**Background**

Plants that palletise, tend machines and spot-weld need a floor-mounted six-axis handling robot arm for heavy parts. One arm has to serve stations on every side, including behind it. We expect to build 120 a year. The control cabinet is a separate project.

**Goals**

- Carry 130 kg, with its centre of gravity up to 200 mm beyond the tool face and 100 mm off its axis, plus 30 kg of equipment on the elbow.
- Reach 3,019 mm from the first axis to the wrist centre.
- Travel and top speed, from the floor up:
  - J1: ±180°, 77°/s
  - J2: 93° forward and 60° back from upright, 63°/s
  - J3: 80° down and 110° up, 63°/s
  - J4: ±360°, 136°/s
  - J5: ±120°, 148°/s
  - J6: ±360°, 200°/s
- Repeat a position within ±0.15 mm.
- Run 5,000 hours before any reduction gearing is due for replacement.
- Bring one 8 mm air line and a 24 V signal line to the elbow for the tool.

**Constraints**

- Mass: 1,060 kg at most.
- Supply: three-phase 380 V, 14 kW.
- Tool face: ISO 9409-1-125-6-M10.
- Existing floor plates have eight M20 anchors, at 240 and 308 mm from the centre lines in both combinations.
- The fixed base, with its plugs, stays within a 1.2 m square centred on the first axis.
- Fork trucks move the arm. Their forks are 150 × 60 mm and open to 1 m over both.
- Indoor use at 5 to 45 °C, in dust and weld spatter. Grease must not drip on the goods.
- If a drive runs away, the first axis must be stopped mechanically.
- Works cost: aim for €35,000 without the cabinet.

---

**What 130 kg at three metres asks of each joint**

The payload weighs 1,275 N. With the arm level and stretched forward, its centre is 1,250 + 1,452 + 262 + 200 = 3,164 mm from J2, which gives 4.0 kN m. I estimate the lower arm at 1.3, the elbow with its 30 kg at 2.8 and the forearm and wrist at 2.0. J2 therefore carries about 10 kN m of weight.

J3 carries about 3.8 kN m. At J5 the load's lever is √(462² + 100²) = 473 mm, so 603 N m, or 640 with the head's own weight. J4 sees the same when the head is bent square. J6 holds 1,275 N × 0.1 m = 128 N m.

**A serial arm with a gas spring at the shoulder**

A parallel-link arm would keep the load level cheaply, but its links get in the way of an elbow that must work over the back, and the wrist has to tilt ±120° anyway. I choose a plain serial chain: 300 mm from J1 to J2, 1,250 to J3, and a forearm 220 above J3 and 1,452 long. The reach is 300 + 1,250 + √(220² + 1,452²) = 3,019 mm.

Without help, 10 kN m is twice the 4,900 N m rating of the J2 reducer at 15 rpm. A larger reducer and motor would add mass where we have none to spare. A nitrogen spring pushes instead between a pin on the turntable and one 670 mm up the arm. It gives 24 kN when long. With the arm level, its gas is squeezed from 2.2 to 1.76 litres, so it gives 30 kN at a lever of 260 mm, which is 7.8 kN m. If the gas is lost, the brake must hold 10,000 / 190 = 53 N m and is rated at 72.

The lower arm stands beside the turntable, screwed to the J2 reducer from inside its own recess. A fork round the shoulder would need a second bearing and a wider turntable.

**Wrist motors behind the elbow**

Three 8 kg motors at the wrist would add about 24 × 9.81 × (1.45 + 0.33) = 420 N m to J3 and take it past its 4,140. They stand behind the elbow instead, where they balance part of the forearm. Two tubes and a shaft, one inside another, carry the motion forward, so no cable runs along the forearm.

J4 and J5 each start with a spur pair of 40 and 84 teeth. J5 then turns through a mitre pair of module 4.5. J6 passes through mitre gears, three spur gears in the side of the head, and mitre gears again. All these gears come before the reducers. The 0.1 mm of play in a mesh of 30 mm radius becomes 0.1 / 30 / 60 rad at J6, or 0.01 mm at 200 mm. The four meshes on the way to J6 add up to about 0.05 mm.

The J5 tube is held endways at its back only. Over 1.3 m, aluminium outgrows steel by about 0.4 mm when 35 K warm, and the front bearing can slide 2 mm either way.

**Drives, axis by axis**

All six reducers are bought cycloidal units with their own main bearings. Below, "rated" is the lesser of what the motor gives and what the reducer bears.

- **J1** (4 kW, 156:1): about 3,600 kg m² with the load 200 mm beyond the tool face, brought to 1.34 rad/s in 0.65 s, needs 7,400 N m; the peak is 7,820.
- **J2** (4 kW, 190:1): about 3,800 N m at most reaching forward, and 6,000 stretched over the back. At this joint's 10.5 rpm the reducer is rated at 5,450, and the motor gives 38.2 × 190 × 0.85 = 6,170.
- **J3** (3 kW, 185:1): 3,800 against 4,140.
- **J4 and J5** (1.3 kW, 107:1 and 111:1): 640 against 750.
- **J6** (1.3 kW, 60:1): 128 against 390, the rest being for acceleration.

J6 could use a smaller motor. The cost aim decides for one wrist motor type, bought 360 times a year, and for one type on J1 and J2.

**Iron below, aluminium above**

At 120 a year, sand-casting patterns pay where weldments would need long jigs and machining from solid would waste most of the block. The castings have cored hollows, and the larger ones at least 1° of draft on their main outlines.

Base, turntable and lower arm are ductile iron. Taken as a box 284 × 125 with 11 mm walls, the arm would see only 10 kN m / 593 cm³ = 17 MPa even under the full moment, so stiffness governs. Wrist body and head are iron too, to hold gears steady in little room. The mass limit decides for aluminium A356 in the elbow housing and the forearm extension. The extension's 128/104 mm tube carries about 1.7 kN m at 15 MPa.

The nose, cartridges, pins and tool flange are turned. Steel covers, fork plates and the cable box are laser-cut sheet, bent where needed. Motor plate, cheek and gear cover are milled aluminium. Gears are case-hardened 16MnCr5. The mitre gears have straight teeth, which an ordinary mill cuts one by one; this also serves the cost aim.

**Stopping J1 after a full turn**

A lug and a fixed stop, each 36 mm wide at 250 mm radius, would take 72 / 250 rad, or 16.5°, from the 360°. So a lug under the turntable pushes a pivoted lever aside, which then jams between two hard jaws. It lets the lug reach 180° from either side. A runaway axis brings 3,600 × 1.34² / 2 = 3.2 kJ. The lever bends to absorb it, at a mean of 81 kN if it yields over 40 mm and the motor no longer pushes, and is then replaced.

**Cables through the middle**

J1's reducer is hollow. A fixed sleeve of 90 mm bore leads the harness up through it, after a slack loop in the base. With 1.1 m free, 180° twists it 164° a metre.

A 48 mm conduit then passes J2 and J3 in open bights to a box beside the wrist motors, with the air and signal lines inside. Its clamps are split and the well cover is slotted, so leads go in with their plugs on.

**Grease, floor and forks**

Gear rooms hold fluid grease behind lip seals, O-rings and gaskets, with plugs to fill and drain them.

The foot is 690 mm square and fits the eight anchors. At rest, tipping by about 12 kN m pulls the worst one with 12 × 0.39 / 0.61 = 7.7 kN, when the arm points straight away from it. The 1.2 m square rules out a long lifting frame, so two bolted plates carry hoops with openings of 184 × 87 mm.

**Building and servicing it**

The base stands on trestles, open below. The J1 reducer goes into the upturned turntable, which is then set on the base and screwed from inside. J2, lower arm, elbow and nose follow.

The tubes enter from behind. The wrist is built and shimmed on a bench and slides onto the shafts. The balancer is fitted empty and then charged. Harness and floor cover come last. Motors come off outward, and a hatch shows the rear gears.

**Check against the brief**

The changes asked for below are still missing from the model. The J1 stop, balancer pin, mass and pricing hold up its release.

- **Payload:** J4 to J6 are within their torque ratings by over a tenth. J3 is within its own by only 8%, and J1 within its peak by 5%, both on estimated masses. If the real ones are too high, J3 needs a larger reducer and J1 a gentler start. J2 is missed over the back, where 6,000 N m is 10% above the reducer's rating; the motor still holds it. The balancer's lower pin must move 65 mm back, straight under J2: at 50° over the back the spring's lever grows from 115 to 153 mm, and 25 kN × 38 mm brings J2 down to about 5,050 N m. Reaching forward it rises to about 5,000, as the lever there shrinks from 194 to 153 mm. Both pass by only 7 to 8%, and by about 4% at 5 °C, where gas charged at 20 °C pushes 5% less, so the parts must be weighed first, and the conduit's room beside the spring checked. How the reducers' main bearings bear the tilting loads is to be tested.
- **Reach:** met, 3,019 mm.
- **Travel:** the joints allow it, and so does the balancer, which needs 290 mm of its 322 mm stroke. To be tested with cables, since the J2 bight has only about 30 mm to spare by estimate.
- **Speed:** missed by 0.1°/s on J1, which reaches 2,000 / 156 × 6 = 76.9°/s. Faster gears would make a runaway harder to stop, so we ask the buyer whether that will do. Met on J2 to J6, whose motors allow 63.2, 64.9, 168, 162 and 300°/s.
- **Repeatability:** to be tested.
- **5,000 hours:** the reducers are rated for 6,000, but J2 would fall short if it always worked over the back, until the balancer's pin is moved. A full start of J1 takes 7,400 N m, over twice the 3,280 or so that its reducer bears for that life. Each joint's mean load over a work cycle, and the life of the spur and mitre gears, have to be worked out, and may call for slower starts. To be tested.
- **Air and signal to the elbow:** met, with a fitting for 8 mm tube and a 12-pole 24 V socket on the cable box.
- **Mass:** missed. The estimate is 1,139 kg, 7% over. Base, turntable and lower arm must lose 79 kg and whatever the J1 stop gains; how thin they can be and stay stiff has to be worked out.
- **Supply:** to be tested. The motors add up to 14.9 kW, so 14 kW relies on their not all working at full power together. I therefore lay down for the cabinet that it draws no more than 14 kW in all, with brakes, tool and its own losses counted in, which may slow some moves.
- **Tool face:** met. Threads, pin hole and inner pilot follow the standard, and so does the rim, which is turned to 160 mm. A rim of 146 mm would have room for the threads, but be 14 mm too small for a tool that is centred on it.
- **Anchors, forks:** met in their sizes. The foot has 24 mm holes at 240 and 308 mm, and the hoops take forks of 150 × 60 mm in openings of 184 × 87 mm, 954 mm over both, where the forks open to 1 m. Lifting on the forks is to be tested, with the arm folded.
- **Base size:** met. The plugs reach 523 mm back, and the fork plates are 978 mm over both.
- **Temperature, dust and leakage:** to be tested.
- **Weld spatter:** not shown. Conduit, motor leads and the balancer's rod are bare in the model, and need sleeves or a shield.
- **J1 stop:** missed with the motor still pushing. That adds 3 × 38.2 × 156 × 0.83 / 250 = 59 kN to the 81, so the lever must be made to yield at no less than 140 kN at the lug. Where it leaves the jaws it is 38 mm wide and 15 thick. At a yield point of some 1,200 MPa it bears 15 × 38² / 4 × 1,200 MPa = 6.5 kN m there, or 93 kN at the lug, 70 mm further out. A stronger lever that bends 40 mm without cracking has to be worked out, with lug, jaws and the iron round them to outlast it, though the lever more than doubles that force at the jaws. Then the stop is to be tested. J1's main bearings take the push sideways, which the reducer's maker must allow. The lever is spent after a runaway, and the iron behind the jaws may be marked.
- **Cost:** not costed. All parts and the assembly must be priced against the €35,000 before release. Shared motor types, cast bodies, laser-cut sheet and straight mitre teeth serve it.

design.py (build123d, millimetres) builds the pieces and their assembly, and ends with product, the parts list, where each made piece names the folder of its shop programs. Its other words: bodies: what moves as one, the first standing still; joins: how the copies of a body hold; joints: a tree, each at 0 in the pose drawn; loops: pins that close a linkage; couples: gears, screws, belts and cables; followers: pushed along until they touch; cables: drawn only; order: each copy with the way it comes from, and how far; show: about six seconds of the product at work; stands: false if it is held, hung or bolted down; mounted: what a wall, door or bench holds; pushed: stays until it is moved on; yearly: how many are made in a year; spec: the ratings, loads, sizes and flows of such a product; drives: what moves each axis; tools: tool points with their payload. Part 1 of 5:

FILE: design.py
"""Six-axis handling robot, 130 kg payload, 3019 mm reach. x is forward, y left, z up."""

import math
from functools import cache
from typing import NamedTuple

from build123d import *


# ---------------------------------------------------------------- axes and pose
SHOULDER_X, SHOULDER_Z = 300, 660  # J2 from J1 and from the floor
ARM_LENGTH = 1250  # J2 to J3
ELBOW_OFFSET = 220  # J3 to the forearm's axis
FOREARM_LENGTH = 1452  # J3 to the wrist centre
FLANGE_X = 262  # wrist centre to the tool face
LEAN, DROOP = 30, 45

# ---------------------------------------------------------------- shop practice
DRAFT = 1
LEAD = 0.5  # lead-in chamfer
SLIP = 0.06  # comes off a shaft or pilot that slides into its bore
PILOT_PLAY = 0.04  # comes off the pilot of a motor or a reducer, whose seat is gauged to H7
RING_PLAY = 0.025  # round the ring of a bearing that slides into its seat or is glued there
GRIP, DOWEL_GRIP, TIGHT = 0.012, 0.025, 0.08  # interference: of a bearing ring, of a dowel or a bush, and of a ground pin that is shrunk in
CLIP_PLAY = 0.15  # between a circlip and what it holds
GASKET_T, THICK_GASKET_T, SQUEEZED = 1, 2, 0.8  # gaskets and O-rings are drawn free, and sit in this share of their thickness
GAP, THICK_GAP = SQUEEZED * GASKET_T, SQUEEZED * THICK_GASKET_T
PLUG_D, PLUG_PITCH, PLUG_L = 10, 1, 8  # DIN 906
PITCH = {3: 0.5, 4: 0.7, 5: 0.8, 6: 1, 8: 1.25, 10: 1.5, 12: 1.75, 16: 2, 24: 3}
CLEARANCE = {3: 3.4, 4: 4.5, 5: 5.5, 6: 6.6, 8: 9, 10: 11, 12: 13.5, 16: 17.5}
HEAD_D = {3: 5.5, 4: 7, 5: 8.5, 6: 10, 8: 13, 10: 16, 12: 18, 16: 24}  # ISO 4762
HEX_KEY = {3: 2.5, 4: 3, 5: 4, 6: 5, 8: 6, 10: 8, 12: 10, 16: 14}
SINK_D = {5: 10, 6: 11, 8: 15, 10: 18, 12: 20, 16: 28}
FREE_LENGTH, FLOOR_FREE_LENGTH, BRACKET_FREE_LENGTH = 4, 2, 2.5  # under a thin piece a thread begins so far down, to let its screw stretch
KEYWAY = {5: (5, 3, 2.3), 6: (6, 3.5, 2.8), 10: (8, 5, 3.3)}  # DIN 6885 by width: height, depth in shaft, depth in hub
KEY_PLAY = 0.08  # widens the keyway of a gear that slides onto a drive's own key, and that a screw then holds tight
BACKLASH, SHIM_T = 0.05, 0.5  # comes off each tooth; shims are chosen from 0.3 to 0.8 to set the mitre gears, which are then lapped in pairs
DATUM_D, DATUM_DEPTH = 5, 8  # a pair of holes at each joint takes the two-pin gauge that finds its zero
UP, DOWN, LEFT, RIGHT, FRONT, BACK = (0, 0, 1), (0, 0, -1), (0, 1, 0), (0, -1, 0), (1, 0, 0), (-1, 0, 0)
ON_FLOOR = (Align.CENTER, Align.CENTER, Align.MIN)


class Reducer(NamedTuple):
    """A cycloidal reducer with its own main bearings. The output face is z = 0, the rest lies below."""
    ratio: int
    torque: float  # N m that it gives for 6000 hours at 15 rpm or its joint's top speed; it bears 2.5 times that standing still or speeding up
    flange_d: float
    body_d: float
    carrier_d: float
    gap: float  # output face to the case
    flange_top: float
    seat: float  # output face to the face that is bolted down
    length: float
    case_screws: tuple  # size, count, circle
    out_screws: tuple
    pilot_d: float  # recess in the output face
    hollow_d: float
    input_d: float


class Motor(NamedTuple):
    """A servo motor with brake and absolute encoder. The mounting face is z = 0, the shaft points up."""
    kw: float
    torque: float  # rated, N m; it gives three times that for a moment
    rpm: int  # rated; it runs to twice that
    brake: float  # N m
    side: float
    length: float
    flange: float
    pilot_d: float
    screw: int
    circle: float
    shaft_d: float
    shaft_length: float
    key: int
    cap: tuple  # encoder cover: width, height, length
    end_screw: tuple  # in the shaft's end: size, length, depth of the thread
    washer: tuple  # under that screw, DIN 6340

    @property
    def recess_d(self):
        """For the O-ring round its pilot."""
        return self.pilot_d + 2.7 * MOTOR_RING


class Holes(NamedTuple):
    """Like holes that enter a face at spots (u, v) and run against its normal."""
    face: Plane
    spots: list
    d: float
    depth: float
    kind: str = "drilled"  # or "tapped", "reamed"
    through: bool = False
    sink: tuple = (0, 0)  # counterbore: diameter, depth
    fine: float = 0  # a fine thread's pitch

    @property
    def pitch(self):
        return self.fine or PITCH[self.d]

    @property
    def core_d(self):
        """Tapping drill."""
        return round(self.d - self.pitch + 0.001, 1)


# ---------------------------------------------------------------- bought drives
J1 = Reducer(39, 3130, 436, 380, 340, 11, 40, 73, 112, (12, 16, 410), (16, 12, 290), 0, 106, 190)
J2 = Reducer(190, 4900, 325, 284, 250, 8, 24, 54, 135, (12, 16, 305), (16, 15, 210), 0, 0, 52)
J3 = Reducer(185, 3720, 295, 252, 224, 8, 26, 54, 130, (12, 16, 274), (12, 15, 180), 0, 0, 52)
J4 = Reducer(51, 980, 246, 200, 186, 3, 3, 72, 103, (8, 12, 226), (10, 12, 166), 110, 36, 66)
J5 = Reducer(53, 780, 208, 160, 140, 7, 24, 42, 70, (8, 12, 186), (10, 12, 112), 0, 0, 36)
J6 = Reducer(60, 410, 176, 144, 124, 3, 30, 46, 66, (6, 12, 160), (8, 12, 100), 50, 0, 28)
MAIN_MOTOR = Motor(4, 38.2, 1000, 72, 180, 304, 18, 114.3, 12, 200, 35, 79, 10, (80, 100, 52), (12, 40, 28), (13, 35, 5))
ELBOW_MOTOR = MAIN_MOTOR._replace(kw=3, torque=28.6, brake=43, length=266)
WRIST_MOTOR = Motor(1.3, 8.3, 1500, 20, 130, 152, 13, 110, 8, 145, 22, 58, 6, (84, 84, 40), (8, 25, 19), (8.4, 23, 4))
O_RING, MOTOR_RING = 3, 2  # cords
RING_LEAD, RING_LEAD_ANGLE = 1.2, 30  # the slope at the mouth of a reducer's seat, over which its O-ring slides in
GREASE_WAY, J4_FLUTE, J4_PORT = 10, 10, (60, -17)  # the way through a carrier; depth of the flutes in the rim of J4, angle and place of its plug
MOTOR_PAD, PAD_H = 190, 2  # machined seat of a main motor
MOTOR_WALL, MOTOR_BOSS = 26, (48, 12)  # the wall under it, and the bosses that keep its screw holes blind
PLUGS = {180: ((30, 26), 66, 72), 130: ((24, 20), 44, 44)}  # by motor frame: nuts for power and encoder, height of the elbow, length of the outlet

# ---------------------------------------------------------------- base
FOOT, FOOT_CORNER, FOOT_T = 690, 90, 28
FOOT_RELIEF, FOOT_PAD = 3, 190  # the base stands on its corners, from FOOT_PAD outward
ANCHOR, ANCHOR_D, DOWEL_AT = (240, 308), 24, 278
CONE_R, NECK_R, NECK_Z, BASE_TOP = 318, 205, 165, 251
BASE_WALL, BASE_DECK = 14, 212
J1_FACE = 245  # the reducer's output
BASE_RIBS, BASE_RIB_T = (30, 60, 120, 240, 300, 330), 16
BOX_X, BOX_W, BOX_H = -390, 360, 140
STOP_X, STOP_W, STOP_L, STOP_TOP, STOP_FLOOR, STOP_SLOT = -360, 154, 54, 240, 224, 60
JAW_W, JAW_NOTCH_D, JAW_NOTCH_Y, JAW_PLAY = 20, 24, 46, 0.3  # hard cheeks of the slot, each with a lobe in a notch
LEVER_T, LEVER_TIP, LEVER_TAIL, STOP_PIN_D, STOP_PIN_L, STOP_COVER_T = 15, 140, 58, 16, 40, 6
LEVER_FLANK, LEVER_HUB_R, LEVER_HOLE_D, LEVER_SWING, COUNTERSINK_D = 19, 29.6, 17.2, 19.9, 13.4
LUG_X, LUG_D, LUG_H = 250, 36, 35
LUG_DEPTH, LUG_BOSS_D, LUG_BOSS_X = 55, 60, 257  # its seat in the turntable
DRAIN_R, DRAIN_Z, DRAIN_D, NECK_SEAT_R = 142, 229, 9, 203.5  # from under the J1 reducer out through the neck
FORK_Z, FORK_L, FORK_IN, FORK_OUT, FORK_T = 130, 475, 236, 485, 15
FORK_PITCH, FORK_ROWS = 90, (256, 298)
HOOP_W, HOOP_H, HOOP_L, HOOP_T, HOOP_R = 200, 95, 95, 8, 10
PANEL_T, PANEL_Z = 8, 71
FLOOR_D, FLOOR_OPENING, FLOOR_T, FLOOR_Z, FLOOR_LEDGE = 594, 560, 2, 10, 26  # the cover under the base
SOCKETS_Y, SOCKET_W, SOCKET_H, SOCKET_PITCH = (108, 22), 44, 116, (32, 103)  # size 16B
SIGNAL_Y, AIR_Y, BREATHER_Y, FITTING_Z, FITTING_PITCH = -68, -108, -145, 88, 1.5
BOARD_W, BOARD_H, BOARD_T, BOARD_AT, BOARD_MARGIN, STANDOFF = 110, 46, 1.6, (-95, 22), 5, 30
BOARD_OUTLET, CELL_X, CELL_PEGS, CELL_PEG_D = (26, -11), -47.5, ((2.75, 6), (49.23, -6)), 2.64  # pegs of an AA holder, from its plus pin
EARTH_AT, BASE_EARTH_AT, BASE_EARTH_D = (-18, 28), (-70, 70), 48
BRACKET_Y, BRACKET_Z, BRACKET_L, BRACKET_T, BRACKET_R = 65, 29, 150, 3, 3  # holds the harness behind the connectors
BRACKET_FOOT, BRACKET_HEAD, BRACKET_SCREWS, CABLE_GRIP_Z, CABLE_GRIP_D = (44, 32), (88, 90), (12, 20), 48, 66  # widths and heights
CABLE_GRIP_SLOT = 24  # the cables are laid in through it with their plugs on
SLEEVE_D, SLEEVE_BORE, SLEEVE_FLANGE_D, SLEEVE_FLANGE_T, SLEEVE_Z, SLEEVE_TOP = 100, 90, 136, 8, 230, 470

# ---------------------------------------------------------------- turntable
SKIRT_R, SKIRT_Z, SKIRT_WALL = 275, 261, 18
WELL_R, WELL_WALL, WELL_FLOOR, WELL_RIM, WELL_BAY_R, WELL_BAY_W, WELL_FRONT = 176, 20, 475, 513, 272, 250, 100
SHOULDER_R, SHOULDER_W, SHOULDER_RECESS_R = 196, 230, 170
CHIN_Z, CHIN_X, CHIN_TIP_Z, CHIN_SLOPE = 265, 480, 495, 19  # its underside, lower corner, tip, and the lean above the tip
LEDGE_X, LEDGE_L, LEDGE_W, LEDGE_TOP = 280, 292, 32, 866
FRONT_RIB, FRONT_SHELF = 28, 500
J1_MOTOR_X, J2_MOTOR_Y, J2_FACE = -150, 50, -125
J1_MODULE, J1_TEETH, J1_GEAR_Z, J1_GEAR_W = 2.5, (24, 96), 386, 28
CENTRE_BEARING, CENTRE_BEARING_Z, SLEEVE_SEAL, SLEEVE_SEAL_Z = (120, 150, 16), 422, (100, 120, 12), 447  # 6824
WELL_COVER_R, WELL_COVER_T, WELL_COVER_BACK = 95, 6, -56
CONDUIT_D, CONDUIT_AT, LEADS_AT, GROMMET_D = 48, (0, -20), (0, 29), 32
LEADS_SLOT = 20  # from the grommet's hole to the cover's edge, for the leads with their plugs on
CLAMP_FOOT, CLAMP_T, CLAMP_W, CLAMP_R, CLAMP_Z, CLAMP_ANGLE = 20, 20, 84, 325, 415, 20
CAP_R, CAP_EAR, CLAMP_BITE, CLAMP_MOUTH = 30, 16, 0.6, 3
POST_Y, POST_TOP = -238, 592
BUFFER_L, BUFFER_W, BUFFER_T, BUFFER_PITCH, BUFFER_SCREW = 70, 58, 34, 28, 12
J2_BUFFER_R, J2_BUFFER_ANGLE, J2_BUFFER_Y = 244, -37, -118

# ---------------------------------------------------------------- balancer
PIVOT_X, PIVOT_Z, PIVOT_T = 365, 405, 670  # on the turntable, and along the lower arm
BALANCER_Y, PIN_SEAT_Y, PIVOT_BOSS_D = -400, -353, 100
BARREL_D, BARREL_TOP, ROD_D, STUD = 88, 534, 45, 24
EYE_R, EYE_IN, EYE_OUT, EYE_NECK, EYE_NECK_W, EYE_COVER_T = 58, 33, 31, 80, 76, 5
EYE_BEARING, EYE_RING_W, EYE_BALL_D = (50, 75, 35), 28, 66  # GE50 UK-2RS
PIN_D, PIN_DEPTH, PIN_COLLAR_D, PIN_SHOULDER_D, KEEPER_T = 60, 70, 68, 57, 6

# ---------------------------------------------------------------- lower arm: x along it from J2, z to its back
ARM_R = (176, 159)  # at J2 and J3
ARM_WAIST_R = 7500
ARM_LEFT = ((-180, -152), (625, -196), (1415, -160))  # x, y on its bowed faces
ARM_RIGHT = ((-180, -303), (625, -321), (1415, -266))
ARM_PARTING, ARM_ROUND, ARM_WALL = -255, 36, 11
ARM_SLAB_Y, ARM_SLAB = -350, (405, 520, 990)  # its lower edge at back and front, its upper edge
ARM_HUB_R, ARM_PILOT, ARM_RELIEF = (166, 150), 5, 6
ARM_RECESS_R, ARM_RECESS_TIP, ARM_RECESS_TIP_R, ARM_FLOOR_Y = (150, 132), (215, 1060), 55, (-157, -174)
ARM_TIP_Y, ARM_POCKETS, ARM_POCKET_DEPTH = -215, (64, 44, 76), 10  # floor of the tips; pockets in the middle, between the screws and in the tips
ARM_BUFFERS = ((234, -69, -162), (1052, -80, -177), (1052, 80, -177))  # x, z, y of the pad
ARM_CLAMPS, ARM_CLAMP_OFFSET, ARM_CLAMP_H = ((440, 116), (950, 52)), 60, 76

# ---------------------------------------------------------------- elbow housing: x along the forearm from J3
ELBOW_BACK, ELBOW_FRONT, ELBOW_WALL = -232, 655, 12
ELBOW_ROWS = (  # x, half width, top, bottom, upper and lower corner radius
    (ELBOW_BACK, 135, 245, -251, 22, 22), (-185, 135, 245, -251, 22, 22), (-140, 135, 244, -251, 22, 22), (-95, 135, 237, -251, 23, 22),
    (-49, 135, 220, -251, 24, 22), (0, 135, 199, -251, 26, 22), (45, 135, 180, -251, 27, 25), (90, 135, 163, -251, 28, 33),
    (135, 135, 150, -251, 29, 46), (180, 135, 141, -248, 30, 60), (225, 135, 135, -236, 32, 71), (270, 134, 131, -218, 37, 78),
    (315, 133, 129, -198, 47, 84), (360, 132, 128, -179, 62, 90), (405, 131, 128, -161, 80, 98), (450, 130, 128, -145, 97, 106),
    (495, 129, 128, -134, 112, 115), (540, 128, 128, -129, 121, 121), (600, 128, 128, -128, 124, 124), (ELBOW_FRONT, 128, 128, -128, 124, 124))
J3_BARREL_R, J3_BARREL_Y, J3_RECESS_R, J3_MOTOR_Y, J3_FACE = 176, (-138, 141), 156, 40, -147
FIN_X, FIN_T, FIN_W, FIN_TOP, MOUNT_X, MOUNT_PITCH = 257, 45, 164, 244, -151, 60
J3_BUFFER_R, J3_BUFFER_ANGLES = 216, (31.5, 116)
HATCH_X, HATCH_W, HATCH_H, HATCH_T, HATCH_PITCH = -188, 56, 316, 5, 75  # flush cover on the gear room's left side
PAD_X, PAD_W, PAD_RISE, TOP_PLUG_X, TOP_PLUG_Z = (520, 612), 110, 2, -218, 247  # raised pad on the left of the neck; filler of the gear room
WINDOW_W, WINDOW_H = 24, 270  # behind it
GEAR_ROOM, BULKHEAD = (222, 440), (-166, -138)
PLATE_T, PLATE_INSET, MOTOR_PITCH, SPACER_T = 12, 3, 155, 35
CABLE_BOX_L, CABLE_BOX_H, CABLE_BOX_W, CABLE_BOX_T, CABLE_BOX_GLAND = 232, 282, 66, 3, (-296, 160)
CABLE_BOX_FITTINGS = ((-375, 172), (-420, 178))

# ---------------------------------------------------------------- drive line to the wrist
REAR_MODULE, REAR_TEETH, REAR_W, J5_WHEEL_X, J4_WHEEL_X = 2.5, (40, 84), 22, -224, -196
J4_BEARING, J4_BEARING_X, QUILL_BEARING = (60, 95, 18), -164, (45, 68, 12)  # 6012, 6909
TAIL_BEARING, TAIL_PLAY = (50, 72, 12), 0.5  # 6910 in the motor spacer, which shuts the stack of wheels and bearings in from behind
J4_TUBE, J5_TUBE, J6_SHAFT = (45, 35, -168, 742), (30, 20, -197, 1357), (15, 0, -219, 1434)  # outside, bore, from, to
TUBE_BEARING, NOSE_SEAL, TUBE_SEAL, SHAFT_BUSHES_X = (30, 55, 13), (45, 62, 8), (30, 47, 7), (340, 880)  # 6006
TUBE_FLOAT = 2  # the 6006 slides so far either way in its seat, as the warm aluminium forearm outgrows the steel J5 tube

# ---------------------------------------------------------------- nose and extension
NOSE_D, NOSE_WALL, NOSE_PILOT_D, J4_FACE = 256, 20, 100, 848
TUBE_D, TUBE_BORE, EXTENSION_BACK_D, EXTENSION_BACK_T = 128, 104, 206, 18
JOINT_X, JOINT_D, JOINT_T, JOINT_SCREWS = 1136, 200, 27, (10, 12, 166)

# ---------------------------------------------------------------- wrist: from its centre
WRIST_TUBE_D, CROSS_D, CROSS_Y, WRIST_WALL, WRIST_BLEND = 126, 128, 74, 11, 8
CUP_D, CUP_Y, J5_FACE = 210, -57, -140
SUPPORT_BEARING, HEAD_SEAL, HEAD_SEAL_Y, CASE_FLOOR = (70, 90, 10), (75, 90, 8), 77.5, 96  # 6814
QUILL_D, QUILL_FLANGE_D, QUILL_FLANGE_T, QUILL_NOSE = 84, 120, 12, -44
BIG_MITRE, SMALL_MITRE = (4.5, 16, 14), (3, 14, 8)  # module, teeth, face width
SMALL_BEARING, SMALL_BEARING_AT, J6_PINION_SPAN = (25, 37, 7), 31, 50  # 6805; the span lies between the two that carry the J6 pinion
CARTRIDGE_D, CARTRIDGE_FLANGE_D, CARTRIDGE_FLANGE_T = 48, 78, 8
SPUR_MODULE, SPUR_TEETH, SPUR_W, SPUR_Y, IDLER_BEARING = 2.5, 24, 18, 106, (15, 35, 15.9)  # 3202
CASE_R, CASE_Y, CASE_WALL, COVER_T = 70, (77, 131), 14, 8
HUMP_R, BRIDGE_X, CHEEK_R, CHEEK_Y, HOUSING_X = 32, (130, 162), 90, (-136, -160), 148
J6_FACE, TOOL_D, TOOL_NECK_D, TOOL_LIP = 238, 160, 140, 9
TOOL_CIRCLE, TOOL_PILOT = 125, (80, 8)  # holes and inner pilot of ISO 9409-1-125-6-M10

# ---------------------------------------------------------------- worked out from the above
ARM = Pos(SHOULDER_X, 0, SHOULDER_Z) * Rot(0, -90 - LEAN, 0)
J3_AT = (ARM * Pos(ARM_LENGTH, 0, 0)).position
ELBOW = Pos(J3_AT) * Pos(0, 0, ELBOW_OFFSET)
WRIST = ELBOW * Pos(FOREARM_LENGTH, 0, 0)
HEAD = WRIST * Rot(0, DROOP, 0)
UPPER_PIVOT = (ARM * Pos(PIVOT_T, BALANCER_Y, 0)).position
LOWER_PIVOT = Vector(PIVOT_X, BALANCER_Y, PIVOT_Z)
BALANCER_L = (UPPER_PIVOT - LOWER_PIVOT).length
BALANCER = Plane(LOWER_PIVOT, x_dir=RIGHT, z_dir=UPPER_PIVOT - LOWER_PIVOT).location
J1_SEAT, J2_SEAT, J3_SEAT = J1_FACE + J1.seat, J2_FACE + J2.seat, J3_FACE + J3.seat
J4_SEAT, J5_SEAT, J6_SEAT = J4_FACE - J4.seat, J5_FACE + J5.seat, J6_FACE - J6.seat
PLATE_X = ELBOW_BACK - GAP - PLATE_T
WRIST_BACK = JOINT_X - FOREARM_LENGTH
CROSS_X = 2 * SPUR_MODULE * SPUR_TEETH  # J5 axis to the head's cross shaft


# ---------------------------------------------------------------- modelling helpers
def facing(way, x=0, y=0, z=0):
    """The plane through a point with that normal. Its u is x, or y if it faces along x."""
    return Plane((x, y, z), x_dir=LEFT if way[0] else FRONT, z_dir=way)


def polar(r, angle):
    return r * math.cos(math.radians(angle)), r * math.sin(math.radians(angle))


def ring(count, circle, start=None):
    start = 180 / count if start is None else start
    return [polar(circle / 2, start + 360 * k / count) for k in range(count)]


def screw_ring(size, count, circle):
    """A reducer's 15 output screws stand in three groups, between its crankshafts."""
    return [polar(circle / 2, 120 * g + 18 * k) for g in range(3) for k in range(-2, 3)] if count == 15 else ring(count, circle)


def grid(us, vs):
    return [(u, v) for u in us for v in vs]


def both(size):
    return -size, size


def tapped(face, spots, size, depth, through=False, fine=0):
    return Holes(face, spots, size, depth, "tapped", through, fine=fine)


def relieved(face, spots, size, depth, free=FREE_LENGTH, through=False):
    """Tapped holes whose mouths are drilled clear, so that the screws' grip is more than their diameter."""
    return tapped(face, spots, size, depth, through)._replace(sink=(CLEARANCE[size], free))


def ports(face, spots, wall):
    """For the taper plugs through which a grease room is filled and drained."""
    return tapped(face, spots, PLUG_D, wall, True, PLUG_PITCH)


def reamed(face, spots, d, depth, through=False):
    return Holes(face, spots, d, depth, "reamed", through)


def datum(axis, angle, r, along):
    """A hole for the zero gauge, which points at a joint's axis."""
    return reamed(Plane(axis.location * Rot(0, 0, angle) * Pos(r, 0, along) * Rot(0, 90, 0)), [(0, 0)], DATUM_D, DATUM_DEPTH)


def clear(face, spots, size, depth, sunk=0):
    return Holes(face, spots, CLEARANCE[size], depth, through=True, sink=(SINK_D[size], sunk) if sunk else (0, 0))


def drill(*sets):
    """Cuts the holes from the part being built. Blind threads are drilled three pitches deeper."""
    cutters = []
    for h in sets:
        steps = [(h.sink[0] / 2, h.sink[1])] * bool(h.sink[1]) + [(h.d / 2, h.depth + h.through)]
        if h.kind == "tapped" and not h.through:
            steps.append((h.core_d / 2, h.depth + 3 * h.pitch))
        tops = [-0.5] + [depth for _, depth in steps]
        side = [p for (r, depth), top in zip(steps, tops) for p in ((r, -top), (r, -depth))]
        cutter = turned([(0, 0.5), *side, (0, -tops[-1])])
        cutters += [h.face.location * Pos(u, v) * cutter for u, v in h.spots]
    add(cutters, mode=Mode.SUBTRACT)


def chamfered(points):
    """Corners (r, z) or (r, z, chamfer) of a closed profile, as plain points."""
    out = []
    for before, p, after in zip(points[-1:] + points[:-1], points, points[1:] + points[:1]):
        if len(p) == 2:
            out.append(p)
            continue
        for q in (before, after):
            share = p[2] / math.dist(p[:2], q[:2])
            out.append((p[0] + (q[0] - p[0]) * share, p[1] + (q[1] - p[1]) * share))
    return out


def turned(points, plane=Plane.XY, rounds=()):
    """A profile (r, z) revolved about the plane's normal. rounds: (r, z, radius) of corners to blend."""
    with BuildPart() as part:
        with BuildSketch(Plane.XZ) as profile:
            Polygon(*chamfered(list(points)), align=None)
            for r, z, radius in rounds:
                fillet(profile.vertices().sort_by_distance((r, z, 0))[0], radius)
        revolve(axis=Axis.Z)
    return part.part.transform_shape(Matrix(plane.location.wrapped.Transformation()))


def rod(plane, d, start, end, taper=0):
    """A cylinder along the plane's normal; with taper it narrows from start to end."""
    r = d / 2 - abs(end - start) * math.tan(math.radians(taper))
    return turned([(0, start), (d / 2, start), (r, end), (0, end)], plane)


def ring_lead(seat, r):
    return rod(seat, r.body_d + 2 * RING_LEAD, 0, -O_RING, RING_LEAD_ANGLE)


def outline(points, radii=0):
    """A polygon with rounded corners: one radius for all, or one for each."""
    with BuildSketch() as sketch:
        Polygon(*points, align=None)
        for p, radius in zip(points, radii if isinstance(radii, (list, tuple)) else [radii] * len(points)):
            if radius:
                fillet(sketch.vertices().sort_by_distance(p)[0], radius)
    return sketch.sketch


def oblong(u0, u1, v0, v1, radius=0):
    return outline([(u0, v0), (u1, v0), (u1, v1), (u0, v1)], radius)


def wrapped(*circles):
    """The outline of a band round circles (u, v, r), taken anticlockwise."""
    normals = []
    for (u0, v0, r0), (u1, v1, r1) in zip(circles, circles[1:] + circles[:1]):
        normals.append(math.degrees(math.atan2(v1 - v0, u1 - u0) - math.acos((r0 - r1) / math.hypot(u1 - u0, v1 - v0))))
    with BuildSketch() as sketch:
        with BuildLine():
            for k, (u, v, r) in enumerate(circles):
                arc = CenterArc((u, v), r, normals[k - 1], (normals[k] - normals[k - 1]) % 360)
                u1, v1, r1 = circles[(k + 1) % len(circles)]
                Line(arc @ 1, Vector(u1, v1) + polar(r1, normals[k]))
        make_face()
    return sketch.sketch


def prism(sketch, plane, start, end, taper=0):
    """A sketch on the plane, extruded from start to end along its normal; with taper it narrows toward end."""
    face = sketch.face()
    face = face if face.normal_at().Z * (end - start) > 0 else -face
    with BuildPart() as part:
        extrude(plane.offset(start).location * face, abs(end - start), taper=taper)
    return part.part


def parted(sketch, plane, below, above):
    """A sketch on a mould's parting plane, extruded both ways with draft."""
    with BuildPart() as part:
        add([prism(sketch, plane, 0, -below, DRAFT), prism(sketch, plane, 0, above, DRAFT)])
    return part.part


def edges_at(part, axis, height):
    return part.edges().filter_by(lambda e: all(abs(tuple(e @ t)["XYZ".index(axis)] - height) < 0.01 for t in (0, 0.3, 0.6, 1)))


def softened(solid, axis, height, radius):
    """The solid with the edges of one flat face rounded."""
    return solid.fillet(radius, edges_at(solid, axis, height))


def blend_in(part, solids, radius):
    """Adds the solids to the part being built, with a fillet round their feet."""
    add(solids)
    fillet(part.edges(Select.NEW).sort_by(Axis.Y), radius)


SIDE = facing(RIGHT)  # u = x, v = z; distances along its normal are -y
ALONG_X, ALONG_Y = facing(FRONT), facing(LEFT)


# ================================================================ castings
# ---------------------------------------------------------------- base
FOOT_SPOTS = [(sx * a, sy * b) for sx in both(1) for sy in both(1) for a, b in (ANCHOR, ANCHOR[::-1])]
FORK_SPOTS = grid((-FORK_PITCH, 0, FORK_PITCH), FORK_ROWS[1:]) + grid(both(FORK_PITCH), FORK_ROWS[:1])
PANEL_SPOTS = grid(both(BOX_W / 2 - 11), (-40, 40)) + grid((-110, -20, 65), both(BOX_H / 2 - 11))
STOP_SPOTS = grid(both(14), both(STOP_W / 2 - 16))
SLEEVE_SPOTS, FLOOR_SPOTS = ring(4, SLEEVE_FLANGE_D - 16), ring(16, (FLOOR_D + FLOOR_OPENING) / 2)
BASE_EARTH = facing(DOWN, *BASE_EARTH_AT, BASE_DECK + 1.5)  # bare metal
BASE_ANCHORS = Holes(facing(UP, z=FOOT_T), FOOT_SPOTS, ANCHOR_D, FOOT_T, through=True, sink=(42, 1.5))  # for M20
BASE_J1_SCREWS = clear(facing(DOWN, z=BASE_DECK), screw_ring(*J1.out_screws), 16, J1_FACE - BASE_DECK, 2)
BASE_TOOLING = Holes(facing(UP, z=FOOT_T), grid(both(150), both(322)), 8, FOOT_T, through=True)
J1_DRAIN = ports(facing(LEFT, 0, NECK_SEAT_R, DRAIN_Z), [(0, 0)], PLUG_L + 2)
JAW_FLOOR, JAW_NOTCHES = STOP_TOP - LEVER_T, grid([STOP_X], both(JAW_NOTCH_Y))
BASE_HOLES = [
    BASE_ANCHORS, BASE_J1_SCREWS, datum(Plane.XY, -90, NECK_SEAT_R, DRAIN_Z),
    Holes(facing(UP, z=J1_FACE), [(0, DRAIN_R)], DRAIN_D, J1_FACE - DRAIN_Z), Holes(J1_DRAIN.face, [(0, 0)], DRAIN_D, NECK_SEAT_R - DRAIN_R + 8), J1_DRAIN,
    reamed(facing(UP, z=FOOT_T), grid(both(DOWEL_AT), both(DOWEL_AT)), 16, FOOT_T, True),
    tapped(facing(UP, z=FORK_Z), [(u, s * v) for u, v in FORK_SPOTS for s in both(1)], 12, 24),
    tapped(facing(UP, z=SLEEVE_Z), SLEEVE_SPOTS, 6, 10),
    tapped(facing(UP, STOP_X, 0, STOP_TOP), STOP_SPOTS, 6, 12),
    relieved(facing(DOWN, z=FLOOR_Z), FLOOR_SPOTS, 5, 10, FLOOR_FREE_LENGTH),
    tapped(BASE_EARTH, [(0, 0)], 6, 12),
    reamed(facing(UP, STOP_X, 0, STOP_FLOOR), [(0, 0)], STOP_PIN_D - DOWEL_GRIP, STOP_PIN_L - STOP_TOP + STOP_FLOOR),
    tapped(facing(BACK, BOX_X, 0, PANEL_Z), PANEL_SPOTS, 6, 14)]


def foot_outline():
    a, b = FOOT / 2, FOOT / 2 - FOOT_CORNER
    return outline([(a, -b), (a, b), (b, a), (-b, a), (-a, b), (-a, -b), (-b, -a), (b, -a)], 12)


def fork_pads():
    return [wrapped((x, s * 200, 20), (x, s * FORK_ROWS[1], 20)) for x in (-FORK_PITCH, 0, FORK_PITCH) for s in both(1)]


def connector_box():
    """Drawn on past its rear face."""
    return softened(prism(oblong(BOX_X - 45, -120, *both(BOX_W / 2 + 2)), Plane.XY, 0, BOX_H, DRAFT), "Z", BOX_H, 6)


@cache
def base_skin():
    with BuildPart() as part:
        add(softened(prism(foot_outline(), Plane.XY, 0, FOOT_T, 2), "Z", FOOT_T, 3))
        cone = [(0, FOOT_T - 8), (CONE_R + 7, FOOT_T - 8), (NECK_R, NECK_Z), (NECK_R - 2, BASE_TOP), (0, BASE_TOP)]
        blend_in(part, turned(cone, rounds=[(NECK_R, NECK_Z, 50), (NECK_R - 2, BASE_TOP, 4)]), 16)
        rib = outline([(215, 20), (383, 20), (381, 42), (215, 141)], (0, 0, 10, 0))
        rib = prism(rib, SIDE, *both(BASE_RIB_T / 2 + 2)) & prism(oblong(200, 400, *both(BASE_RIB_T / 2 + 1)), Plane.XY, 10, 145, 1.5)
        blend_in(part, [Rot(0, 0, angle) * rib for angle in BASE_RIBS], 4)
        add([prism(pad, Plane.XY, 20, FORK_Z, DRAFT) for pad in fork_pads()])
        # connector box, and the block of the J1 stop on it
        blend_in(part, connector_box() & prism(oblong(BOX_X, 0, -300, 300), Plane.XY, -1, 200), 8)
        block = oblong(STOP_X - STOP_L / 2 - 1, STOP_X + STOP_L / 2 + 1, *both(STOP_W / 2 + 2), 8)
        add(prism(block, Plane.XY, BOX_H - 8, STOP_TOP, DRAFT))
        blend_in(part, softened(prism(oblong(STOP_X, -150, -22, 22), Plane.XY, BOX_H - 8, 207, 2), "Z", 207, 6), 5)
    return part.part


@cache
def base_room():
    """The cored hollow, open to the floor and to the back."""
    inner = NECK_R - BASE_WALL
    with BuildPart() as part:
        cone = [(0, -1), (CONE_R - 20, -1), (CONE_R - 20, FOOT_T + 3), (inner, NECK_Z - 5), (inner - 2, BASE_DECK), (0, BASE_DECK)]
        add(turned(cone, rounds=[(inner, NECK_Z - 5, 60), (inner - 2, BASE_DECK, 10)]))
        add([prism(pad, Plane.XY, FORK_Z - 36, FORK_Z) for pad in fork_pads()], mode=Mode.SUBTRACT)
        add(prism(oblong(*both(BOX_W / 2 - 20), 20, BOX_H - 18, 10), ALONG_X, BOX_X - 1, -100))
        add(prism(oblong(STOP_X - 13, STOP_X + 13, *both(STOP_W / 2 - 14), 8), Plane.XY, BOX_H - 30, STOP_FLOOR - 38))
        add(rod(Plane.XY, SLEEVE_BORE + 4, BASE_DECK - 5, BASE_TOP + 1))
        add(turned([(FLOOR_OPENING / 2, FLOOR_Z), (CONE_R - 16, FLOOR_Z), (CONE_R - 16, FLOOR_LEDGE, 3), (FLOOR_OPENING / 2, FLOOR_LEDGE, 3)]), mode=Mode.SUBTRACT)
    return part.part


def base_relief():
    return outline([(sx * a, sy * b) for sx, sy, turn in ((1, 1, 1), (-1, 1, -1), (-1, -1, 1), (1, -1, -1))
                    for a, b in ((420, FOOT_PAD), (FOOT_PAD, FOOT_PAD), (FOOT_PAD, 420))[::turn]])


def make_base():
    with BuildPart() as part:
        add(base_skin())
        add(base_room(), mode=Mode.SUBTRACT)
        add(prism(base_relief(), Plane.XY, -1, FOOT_RELIEF), mode=Mode.SUBTRACT)
        add(rod(Plane.XY, J1.carrier_d, J1_FACE, BASE_TOP + 1), mode=Mode.SUBTRACT)
        add(rod(Plane.XY, SLEEVE_FLANGE_D, SLEEVE_Z, BASE_TOP), mode=Mode.SUBTRACT)
        add(prism(oblong(STOP_X - 40, STOP_X + 40, *both(STOP_SLOT / 2)), Plane.XY, STOP_FLOOR, BASE_TOP), mode=Mode.SUBTRACT)
        add(prism(oblong(STOP_X - 40, STOP_X + 40, *both(STOP_SLOT / 2 + JAW_W)), Plane.XY, JAW_FLOOR, BASE_TOP), mode=Mode.SUBTRACT)
        add([rod(facing(UP, x, y), JAW_NOTCH_D, JAW_FLOOR, BASE_TOP) for x, y in JAW_NOTCHES], mode=Mode.SUBTRACT)
        add(rod(BASE_EARTH, BASE_EARTH_D, 0, 3), mode=Mode.SUBTRACT)
        drill(BASE_TOOLING, *BASE_HOLES)
    return part.part


# ---------------------------------------------------------------- turntable
SHOULDER = facing(RIGHT, SHOULDER_X, 0, SHOULDER_Z)
PIVOT = facing(RIGHT, PIVOT_X, 0, PIVOT_Z)
J1_MOUNT, J2_MOUNT = facing(UP, J1_MOTOR_X, 0, WELL_FLOOR), facing(LEFT, SHOULDER_X, J2_MOTOR_Y, SHOULDER_Z)
WELL_DECK = WELL_FLOOR - MOTOR_WALL
MOTOR_SPOTS = ring(4, MAIN_MOTOR.circle)
WELL_COVER_SPOTS = [polar(WELL_COVER_R - 11, a) for a in (-112, -67, -22, 22, 67, 112)]
BUFFER_SPOTS = grid(both(BUFFER_PITCH / 2), [0])
CLAMP_SPOTS = grid(both(CLAMP_W / 2 - 9), [0])
CLAMP_FACES = [Plane((*polar(WELL_BAY_R, 180 + a), CLAMP_Z), x_dir=DOWN, z_dir=(*polar(1, 180 + a), 0)) for a in both(CLAMP_ANGLE)]
LEDGES_Y = both((SHOULDER_W - LEDGE_W) / 2 - 1)


def buffer_face(plane, r, angle, out):
    """The seat of a buffer that lies across its radius from the plane's origin."""
    return Plane(plane.location * Rot(0, 0, angle) * Pos(r, 0, out) * Rot(0, 0, 90))


def pin_thread(seat):
    """In the floor of a balancer pin's bore."""
    return tapped(seat.offset(-PIN_DEPTH - 2), [(0, 0)], 10, 22)


LOWER_PIN, LUG_SEAT = PIVOT.offset(-PIN_SEAT_Y), facing(DOWN, LUG_X, 0, SKIRT_Z)
TURNTABLE_BUFFERS = [buffer_face(SHOULDER, J2_BUFFER_R, J2_BUFFER_ANGLE, -J2_BUFFER_Y), Plane((0, POST_Y, POST_TOP), x_dir=LEFT, z_dir=UP)]
J1_GREASE = ports(facing(UP, z=WELL_FLOOR - PAD_H), grid([0], both(126)), MOTOR_WALL - PAD_H)
J2_GREASE = ports(J2_MOUNT.offset(-PAD_H), grid(both(124), [0]), MOTOR_WALL - PAD_H)
TURNTABLE_HOLES = [
    J1_GREASE, J2_GREASE, pin_thread(LOWER_PIN), datum(Plane.XY, -90, SKIRT_R, 285), datum(SHOULDER, 30, SHOULDER_R - 1.7, 98),
    tapped(facing(DOWN, z=J1_SEAT), screw_ring(*J1.case_screws), 12, 25),
    tapped(LUG_SEAT.offset(-LUG_DEPTH), [(0, 0)], 12, 28),
    tapped(facing(UP, z=WELL_RIM), [(WELL_WALL / 2 - WELL_BAY_R, 0)], 8, 14),
    tapped(J1_MOUNT, MOTOR_SPOTS, 12, 25),
    tapped(facing(UP, z=WELL_FLOOR), WELL_COVER_SPOTS, 6, 12),
    tapped(facing(UP, LEDGE_X, 0, LEDGE_TOP), grid(both((LEDGE_L - LEDGE_W) / 2), LEDGES_Y), 10, 20),
    tapped(SHOULDER.offset(-J2_SEAT), screw_ring(*J2.case_screws), 12, 24),
    tapped(J2_MOUNT, MOTOR_SPOTS, 12, 25),
    *[tapped(face, BUFFER_SPOTS, BUFFER_SCREW, 20) for face in TURNTABLE_BUFFERS],
    *[tapped(face, CLAMP_SPOTS, 6, 13) for face in CLAMP_FACES]]


def motor_outline(side):
    """A square flange with its corners cut off."""
    a, b = side / 2, side / 2 * 0.82
    return outline([(a, -b), (a, b), (b, a), (-b, a), (-a, b), (-a, -b), (-b, -a), (b, -a)], 4)


def motor_pad(face):
    return prism(motor_outline(MOTOR_PAD - 6), face, -10, 0)


def motor_bosses(face):
    d, height = MOTOR_BOSS
    return [rod(Plane(face.location * Pos(u, v)), d, 1 - MOTOR_WALL, -MOTOR_WALL - height) for u, v in MOTOR_SPOTS]


def motor_bore(face, motor, depth):
    """The seat of a motor's pilot, with the recess of an O-ring at its mouth."""
    r, recess, floor = motor.pilot_d / 2, motor.recess_d / 2, -SQUEEZED * MOTOR_RING
    return turned([(0, 1), (recess, 1), (recess, floor), (r, floor), (r, -depth), (0, -depth)], face)


def well_plan(inset):
    """Round about J1, with a bay behind it for the motor."""
    with BuildSketch() as sketch:
        Circle(WELL_BAY_R - inset)
        add(oblong(-300, 0, *both(WELL_BAY_W / 2 - inset)), mode=Mode.INTERSECT)
        Circle(WELL_R - inset)
        fillet(sketch.vertices().filter_by_position(Axis.X, -300, -200).filter_by(lambda v: abs(v.Y) > 1), 28 - inset)
        fillet(sketch.vertices().filter_by_position(Axis.X, -160, -60), 60 + inset)
    return sketch.sketch


def shoulder_side():
    """The side view: chin, barrel round J2, and a slope of 45 degrees down to the well's rim."""
    half = (135 - CHIN_SLOPE) / 2
    peak = Vector(SHOULDER_X, SHOULDER_Z) + polar(SHOULDER_R / math.cos(math.radians(half)), CHIN_SLOPE + half)
    tip = (peak.X + (peak.Y - CHIN_TIP_Z) * math.tan(math.radians(CHIN_SLOPE)), CHIN_TIP_Z)
    corners = [(-300, CHIN_Z), (CHIN_X, CHIN_Z), tip, (peak.X, peak.Y), (peak.X - peak.Y + WELL_RIM, WELL_RIM), (-300, WELL_RIM)]
    return outline(corners, (0, 80, 130, SHOULDER_R, 180, 0))


def front_pockets():
    """Between the three ribs in front of the shoulder."""
    with BuildSketch() as side:
        add(oblong(SHOULDER_X, 600, FRONT_SHELF, SHOULDER_Z + 80))
        with Locations((SHOULDER_X, SHOULDER_Z)):
            Circle(SHOULDER_R - 3, mode=Mode.SUBTRACT)
    side = side.sketch.faces().sort_by(SortBy.AREA)[-1]
    return [prism(side, SIDE, s * FRONT_RIB / 2, s * (SHOULDER_W / 2 - FRONT_RIB)) for s in both(1)]


@cache
def turntable_skin():
    with BuildPart() as part:
        add(prism(well_plan(0), Plane.XY, SKIRT_Z + 10, 900))
        add(prism(oblong(0, 600, *both(SHOULDER_W / 2)), Plane.XY, SKIRT_Z - 10, 900))
        fillet(part.edges().filter_by(Axis.Z).filter_by_position(Axis.X, 100, 160), 20)
        add(parted(shoulder_side(), SIDE, 200, 200), mode=Mode.INTERSECT)
        fillet(part.edges(Select.NEW).filter_by(lambda e: e.center().Z > 270 or e.center().X > 270), 4)
        skirt = [(0, SKIRT_Z), (SKIRT_R, SKIRT_Z), (SKIRT_R, 338), (240, 382), (WELL_R + 2, 394), (WELL_R - 3, 450), (0, 450)]
        blend_in(part, turned(skirt, rounds=[(SKIRT_R, 338, 14), (240, 382, 14), (WELL_R + 2, 394, 32)]), 8)
        for y in LEDGES_Y:  # seats for added equipment
            add(prism(wrapped(*[(LEDGE_X + u, y, LEDGE_W / 2) for u in both((LEDGE_L - LEDGE_W) / 2)]), Plane.XY, 750, LEDGE_TOP))
        # the balancer's pivot on its gussets
        blend_in(part, rod(PIVOT, PIVOT_BOSS_D + 8, 100, -PIN_SEAT_Y, DRAFT), 10)
        gussets = ((facing(FRONT, PIVOT_X), [(-100, 272), (-290, 272), (-338, 375), (-338, PIVOT_Z), (-100, PIVOT_Z)]),
                   (facing(UP, z=PIVOT_Z), [(110, -100), (PIVOT_X, -100), (PIVOT_X, -338), (325, -338)]),
                   (facing(UP, z=283), [(150, -100), (PIVOT_X, -100), (PIVOT_X, -285), (150, -215)]))
        for plane, points in gussets:
            middle = oblong(-700, 700, -13, 13) if plane.z_dir.Z else oblong(-13, 13, -700, 700)
            add(prism(outline(points), plane, -20, 20) & prism(middle, facing(RIGHT, *plane.origin), 90, 350, DRAFT))
        add(prism(outline(gussets[1][1]), Plane.XY, 360, PIVOT_Z) & rod(Plane.XY, 504, 350, 410))
        # seats of the two J2 buffers
        add(rod(TURNTABLE_BUFFERS[0], BUFFER_L + 8, -28, 0, DRAFT))
        add(prism(oblong(*both(BUFFER_W / 2 + 2), POST_TOP - 30, POST_TOP + 2.5, 8), SIDE, 150, BUFFER_L / 2 - POST_Y, DRAFT)
            & prism(oblong(-50, 50, -400, 0), Plane.XY, 500, POST_TOP))
        add(prism(oblong(-13, 13, 350, POST_TOP - 10), SIDE, 150, -POST_Y, DRAFT))
    return part.part


@cache
def well_room():
    with BuildPart() as part:
        with BuildSketch() as plan:
            add(well_plan(WELL_WALL))
            add(oblong(WELL_FRONT, 300, -300, 300), mode=Mode.SUBTRACT)
            fillet(plan.vertices().group_by(Axis.X)[-1], 50)
        add(prism(plan.sketch, Plane.XY, WELL_FLOOR - PAD_H, 800))
        add([motor_pad(J1_MOUNT), rod(Plane.XY, 2 * WELL_COVER_R + 7, WELL_DECK, WELL_FLOOR)], mode=Mode.SUBTRACT)
    return part.part


@cache
def gear_room():
    """Under the well: the room of the J1 reducer and its gears."""
    r, roof = SKIRT_R - SKIRT_WALL, J1_FACE + J1.length + 6
    with BuildPart() as part:
        add(turned([(0, SKIRT_Z - 1), (r, SKIRT_Z - 1), (r, J1_SEAT + 14), (236, J1_SEAT + 34), (226, J1_SEAT + 34), (224, J1_SEAT), (J1.body_d / 2, J1_SEAT),
                    (J1.body_d / 2, J1_SEAT + 26), (J1.body_d / 2 + 2, J1_SEAT + 28), (J1.body_d / 2 + 2, roof), (WELL_R - 24, roof + 18), (WELL_R - 24, WELL_DECK),
                    (96, WELL_DECK), (94, CENTRE_BEARING_Z - 2), (0, CENTRE_BEARING_Z - 2)]))
        add(prism(oblong(-243, -110, *both(WELL_BAY_W / 2 - 36), 14), Plane.XY, roof + 1, WELL_DECK))
        add([rod(facing(UP, LUG_BOSS_X), LUG_BOSS_D, SKIRT_Z, J1_SEAT + 40), *motor_bosses(J1_MOUNT)], mode=Mode.SUBTRACT)
    return part.part


@cache
def chin_room():
    """The hollow under the shoulder and in the balancer's pivot, open below."""
    with BuildSketch() as side:
        offset(shoulder_side(), -18, mode=Mode.ADD)
        add(oblong(300, 420, 240, 320))
        add(oblong(130, 600, 240, FRONT_SHELF - 18), mode=Mode.INTERSECT)
        add(oblong(0, SKIRT_R + 8, 200, 395), mode=Mode.SUBTRACT)
        add(oblong(0, WELL_R + 6, 200, 600), mode=Mode.SUBTRACT)
        add(oblong(WELL_FRONT + 18, 260, WELL_DECK + 19, 590, 10))
        with Locations((SHOULDER_X, SHOULDER_Z)):
            Circle(SHOULDER_R - 14, mode=Mode.SUBTRACT)
    return prism(side.sketch, SIDE, *both(SHOULDER_W / 2 - 22)) + rod(PIVOT, 66, 80, -PIN_SEAT_Y - PIN_DEPTH - 36, 2)


def reducer_room(r, face, mount):
    """A main reducer's seat, across the wall from its motor: flange, pilot, and the cored room behind."""
    face -= mount.origin.Y
    seat = face + r.seat
    with BuildPart() as part:
        add(turned([(0, face), (r.flange_d / 2 + 4, face), (r.flange_d / 2 + 4, seat), (r.body_d / 2, seat), (r.body_d / 2, seat + 26),
                    (r.body_d / 2 + 3, seat + 29), (r.body_d / 2 + 3, -MOTOR_WALL, 6), (0, -MOTOR_WALL)], mount))
        add(motor_bosses(mount), mode=Mode.SUBTRACT)
    return part.part


def motor_recess(mount, r):
    """The round recess in which a main motor sits on its pad."""
    return turned([(0, -PAD_H), (r - 3, -PAD_H), (r, 105), (0, 105)], mount, rounds=[(r - 3, -PAD_H, 10)]) - motor_pad(mount)


CENTRE_BORES = [(CENTRE_BEARING[1] + RING_PLAY, CENTRE_BEARING_Z + CENTRE_BEARING[2]), (CENTRE_BEARING[1] - 10, CENTRE_BEARING_Z + CENTRE_BEARING[2] + 3),
                (SLEEVE_SEAL[1], SLEEVE_SEAL_Z + SLEEVE_SEAL[2]), (SLEEVE_D + 6, WELL_FLOOR + 1)]  # diameter, top


def make_turntable():
    with BuildPart() as part:
        add(turntable_skin())
        for room in (well_room(), gear_room(), chin_room(), *front_pockets()):
            add(room, mode=Mode.SUBTRACT)
        add(reducer_room(J2, J2_FACE, J2_MOUNT), mode=Mode.SUBTRACT)
        add(motor_recess(J2_MOUNT, SHOULDER_RECESS_R), mode=Mode.SUBTRACT)
        add([motor_bore(mount, MAIN_MOTOR, MOTOR_WALL + 1) for mount in (J1_MOUNT, J2_MOUNT)], mode=Mode.SUBTRACT)
        add([ring_lead(facing(DOWN, z=J1_SEAT), J1), ring_lead(SHOULDER.offset(-J2_SEAT), J2)], mode=Mode.SUBTRACT)
        add([rod(LOWER_PIN, PIN_D, -PIN_DEPTH - 2, 1), rod(LUG_SEAT, LUG_D, -LUG_DEPTH, 1)], mode=Mode.SUBTRACT)
        add([rod(Plane.XY, d, CENTRE_BEARING_Z - 4, top) for d, top in CENTRE_BORES], mode=Mode.SUBTRACT)
        drill(*TURNTABLE_HOLES)
    return part.part


# ---------------------------------------------------------------- lower arm
ARM_HUBS = ((0, J2, J2_FACE), (ARM_LENGTH, J3, J3_FACE))
ARM_SCREWS = [clear(facing(RIGHT, x, floor), screw_ring(*r.out_screws), r.out_screws[0], face - floor, 2)
              for (x, r, face), floor in zip(ARM_HUBS, ARM_FLOOR_Y)]
ARM_GREASE = [ports(facing(RIGHT, x, floor), [polar(45, 60)], face - floor - ARM_RELIEF) for (x, r, face), floor in zip(ARM_HUBS, ARM_FLOOR_Y)]
ARM_BUFFER_FACES = [Plane((x, y, z), x_dir=(-z, 0, x - (ARM_LENGTH if x > PIVOT_T else 0)), z_dir=LEFT) for x, z, y in ARM_BUFFERS]
ARM_CLAMP_FACES = [Plane((x, ARM_SLAB_Y, z), x_dir=UP, z_dir=RIGHT) for x, z in ARM_CLAMPS]
ARM_CLAMP_SPOTS = grid((-20, 0), [0])
UPPER_PIN = facing(RIGHT, PIVOT_T, PIN_SEAT_Y)

ARM_HOLES = [*ARM_SCREWS, *ARM_GREASE, *[tapped(face, BUFFER_SPOTS, BUFFER_SCREW, 20) for face in ARM_BUFFER_FACES],
             *[tapped(face, ARM_CLAMP_SPOTS, 6, 12) for face in ARM_CLAMP_FACES], pin_thread(UPPER_PIN),
             datum(SIDE, -60, ARM_HUB_R[0] - 0.2, 135), datum(facing(RIGHT, ARM_LENGTH), 135, ARM_HUB_R[1] + 0.1, 157)]


def arm_outline(inset=0):
    """Two round ends, joined by hollow arcs that touch both."""
    r0, r1 = (r + ARM_WAIST_R for r in ARM_R)
    x = (r0 ** 2 - r1 ** 2 + ARM_LENGTH ** 2) / (2 * ARM_LENGTH)
    z = math.sqrt(r0 ** 2 - x ** 2)
    a0, a1 = math.degrees(math.atan2(z, x)), math.degrees(math.atan2(z, x - ARM_LENGTH))
    with BuildSketch() as sketch:
        with BuildLine():
            low = CenterArc((0, 0), ARM_R[0] - inset, a0, 360 - 2 * a0)
            high = CenterArc((ARM_LENGTH, 0), ARM_R[1] - inset, -a1, 2 * a1)
            RadiusArc(low @ 1, high @ 0, ARM_WAIST_R + inset)
            RadiusArc(high @ 1, low @ 0, ARM_WAIST_R + inset)
        make_face()
    return sketch.sketch


def beside(points, shift, far):
    """All that lies on one side of a bowed face of the arm, out to y = far."""
    points = [(x, y + shift) for x, y in points]
    with BuildPart() as part:
        with BuildSketch():
            with BuildLine():
                ThreePointArc(*points)
                Polyline(points[2], (points[2][0], far), (points[0][0], far), points[0])
            make_face()
        extrude(amount=200, both=True)
    return part.part


def arm_slab(inset=0):
    back, front, top = ARM_SLAB
    edge = (back - front) / 300  # slope of the lower edge
    middle = (back + front) / 2 + inset
    plan = outline([(middle - 200 * edge - 40, -200), (top - inset + 40, -200), (top - inset + 40, 200), (middle + 200 * edge - 40, 200)])
    return prism(plan, SIDE, -ARM_SLAB_Y - inset - 100, -ARM_SLAB_Y - inset, 22)


@cache
def arm_skin():
    with BuildPart() as part:
        add(parted(arm_outline(), SIDE.offset(-ARM_PARTING), 130, 110))
        add(beside(ARM_LEFT, 0, 0), mode=Mode.SUBTRACT)
        fillet(part.faces().sort_by(Axis.Y)[-1].edges(), ARM_ROUND)
        add(beside(ARM_RIGHT, 0, -500) - arm_slab(), mode=Mode.SUBTRACT)
        x, z, y = ARM_BUFFERS[0]
        blend_in(part, prism(wrapped((x, z, 46), (120, 20, 30), (70, -100, 40)), SIDE, 215, -y, 3), 6)
        blend_in(part, [rod(face, BUFFER_L + 12, -32, 0, 3) for face in ARM_BUFFER_FACES[1:]], 4)
        for (x, r, face), radius in zip(ARM_HUBS, ARM_HUB_R):
            add(rod(facing(LEFT, x), 2 * radius + 3, -235, face + ARM_PILOT, DRAFT))
        add(rod(facing(RIGHT, PIVOT_T), PIVOT_BOSS_D, -ARM_SLAB_Y - 5, -PIN_SEAT_Y, 10))
    return part.part


def arm_relief(x, r, face):
    """The middle of a reducer's seat stays as cast."""
    return rod(facing(LEFT, x), r.out_screws[2] - 44, face + 10, face - ARM_RELIEF, 10)


def arm_recesses():
    """A drop-shaped recess at each end, down to the flange that is screwed to the reducer."""
    out = []
    for (x, r, face), radius, tip, floor in zip(ARM_HUBS, ARM_RECESS_R, ARM_RECESS_TIP, ARM_FLOOR_Y):
        with BuildPart() as part:
            add(softened(prism(wrapped((x, 0, radius), (tip, 0, ARM_RECESS_TIP_R)), SIDE, 335, -ARM_TIP_Y, DRAFT), "Y", ARM_TIP_Y, 12))
            add(softened(rod(facing(RIGHT, x), 2 * radius - 6, 240, -floor, DRAFT), "Y", floor, 8))
            middle, between, dimple = ARM_POCKETS
            pockets = [(x, floor, 0, middle), *[(x + u, floor, v, between) for u, v in ring(3, r.out_screws[2])], (tip, ARM_TIP_Y, 0, dimple)]
            add([softened(rod(facing(RIGHT, u, y, v), d, 1, -ARM_POCKET_DEPTH, 5), "Y", y + ARM_POCKET_DEPTH, 3) for u, y, v, d in pockets])
        out.append(part.part)
    return out


@cache
def arm_room():
    """The cored hollow of the shank, with a window into each recess."""
    ends = (ARM_RECESS_TIP[0] + ARM_RECESS_TIP_R + ARM_WALL, ARM_RECESS_TIP[1] - ARM_RECESS_TIP_R - ARM_WALL)
    with BuildPart() as part:
        add(prism(arm_outline(ARM_WALL + 1), SIDE, 100, 400))
        add(beside(ARM_LEFT, -ARM_WALL, 0), mode=Mode.SUBTRACT)
        fillet(part.faces().sort_by(Axis.Y)[-1].edges(), ARM_ROUND - ARM_WALL)
        add(beside(ARM_RIGHT, ARM_WALL, -500) - arm_slab(ARM_WALL + 2), mode=Mode.SUBTRACT)
        add(prism(oblong(130, 1130, -200, 200), SIDE, 0, 500), mode=Mode.INTERSECT)
        for (x, r, face), radius, tip in zip(ARM_HUBS, ARM_RECESS_R, ARM_RECESS_TIP):
            add(prism(wrapped((x, 0, radius + ARM_WALL + 6), (tip, 0, ARM_RECESS_TIP_R + ARM_WALL)), SIDE, 0, 500), mode=Mode.SUBTRACT)
        floor = -PIN_SEAT_Y - PIN_DEPTH
        column = [(0, 100), (PIN_D / 2, 100), (PIN_D / 2, floor - 24), (PIVOT_BOSS_D / 2 - 2, floor - 4), (PIVOT_BOSS_D / 2 - 2, 400), (0, 400)]
        add(turned(column, facing(RIGHT, PIVOT_T)), mode=Mode.SUBTRACT)  # carries the balancer's pin from wall to wall
        add([rod(face, BUFFER_L, -34 if face.origin.X > PIVOT_T else -50, 0) for face in ARM_BUFFER_FACES], mode=Mode.SUBTRACT)
        add([prism(oblong(-34, 14, -14, 14, 12), face, -22, 0) for face in ARM_CLAMP_FACES], mode=Mode.SUBTRACT)
        add([rod(facing(FRONT, x, ARM_PARTING), 56, -25, 25) for x in ends])
    return part.part


def make_lower_arm():
    with BuildPart() as part:
        add(arm_skin())
        for room in (*arm_recesses(), arm_room()):
            add(room, mode=Mode.SUBTRACT)
        for x, r, face in ARM_HUBS:
            add(rod(facing(LEFT, x), r.carrier_d, face, face + 10), mode=Mode.SUBTRACT)
            add(arm_relief(x, r, face), mode=Mode.SUBTRACT)
        add(rod(UPPER_PIN, PIN_D, -PIN_DEPTH - 2, 1), mode=Mode.SUBTRACT)
        drill(*ARM_HOLES)
    return part.part


# ---------------------------------------------------------------- elbow housing
J3_AXIS, J3_MOUNT = facing(RIGHT, z=-ELBOW_OFFSET), facing(LEFT, 0, J3_MOTOR_Y, -ELBOW_OFFSET)
PLATE_SPOTS = grid(both(122), (-190, -95, 0, 95, 190)) + [(u, v) for u in (-85, 85) for v in (231, -236)]
PLATE_DOWELS = [(-122, -143), (122, 143)]
NOSE_SPOTS = ring(10, 160)
ELBOW_BUFFERS = [buffer_face(J3_AXIS, J3_BUFFER_R, angle, -J3_BARREL_Y[0]) for angle in J3_BUFFER_ANGLES]
MOUNT_SPOTS = grid([0], (-MOUNT_PITCH, 0, MOUNT_PITCH))
J3_GREASE = ports(J3_MOUNT.offset(-PAD_H), grid(both(116), [0]), MOTOR_WALL - PAD_H)
BULKHEAD_PLUGS = ports(facing(BACK, BULKHEAD[0]), [(u, -v) for u, v in NOSE_SPOTS[0:5:4]], BULKHEAD[1] - BULKHEAD[0])  # tooling holes, plugged afterwards
HATCH = facing(LEFT, HATCH_X, ELBOW_ROWS[0][1] - HATCH_T - GAP)  # the floor of its recess
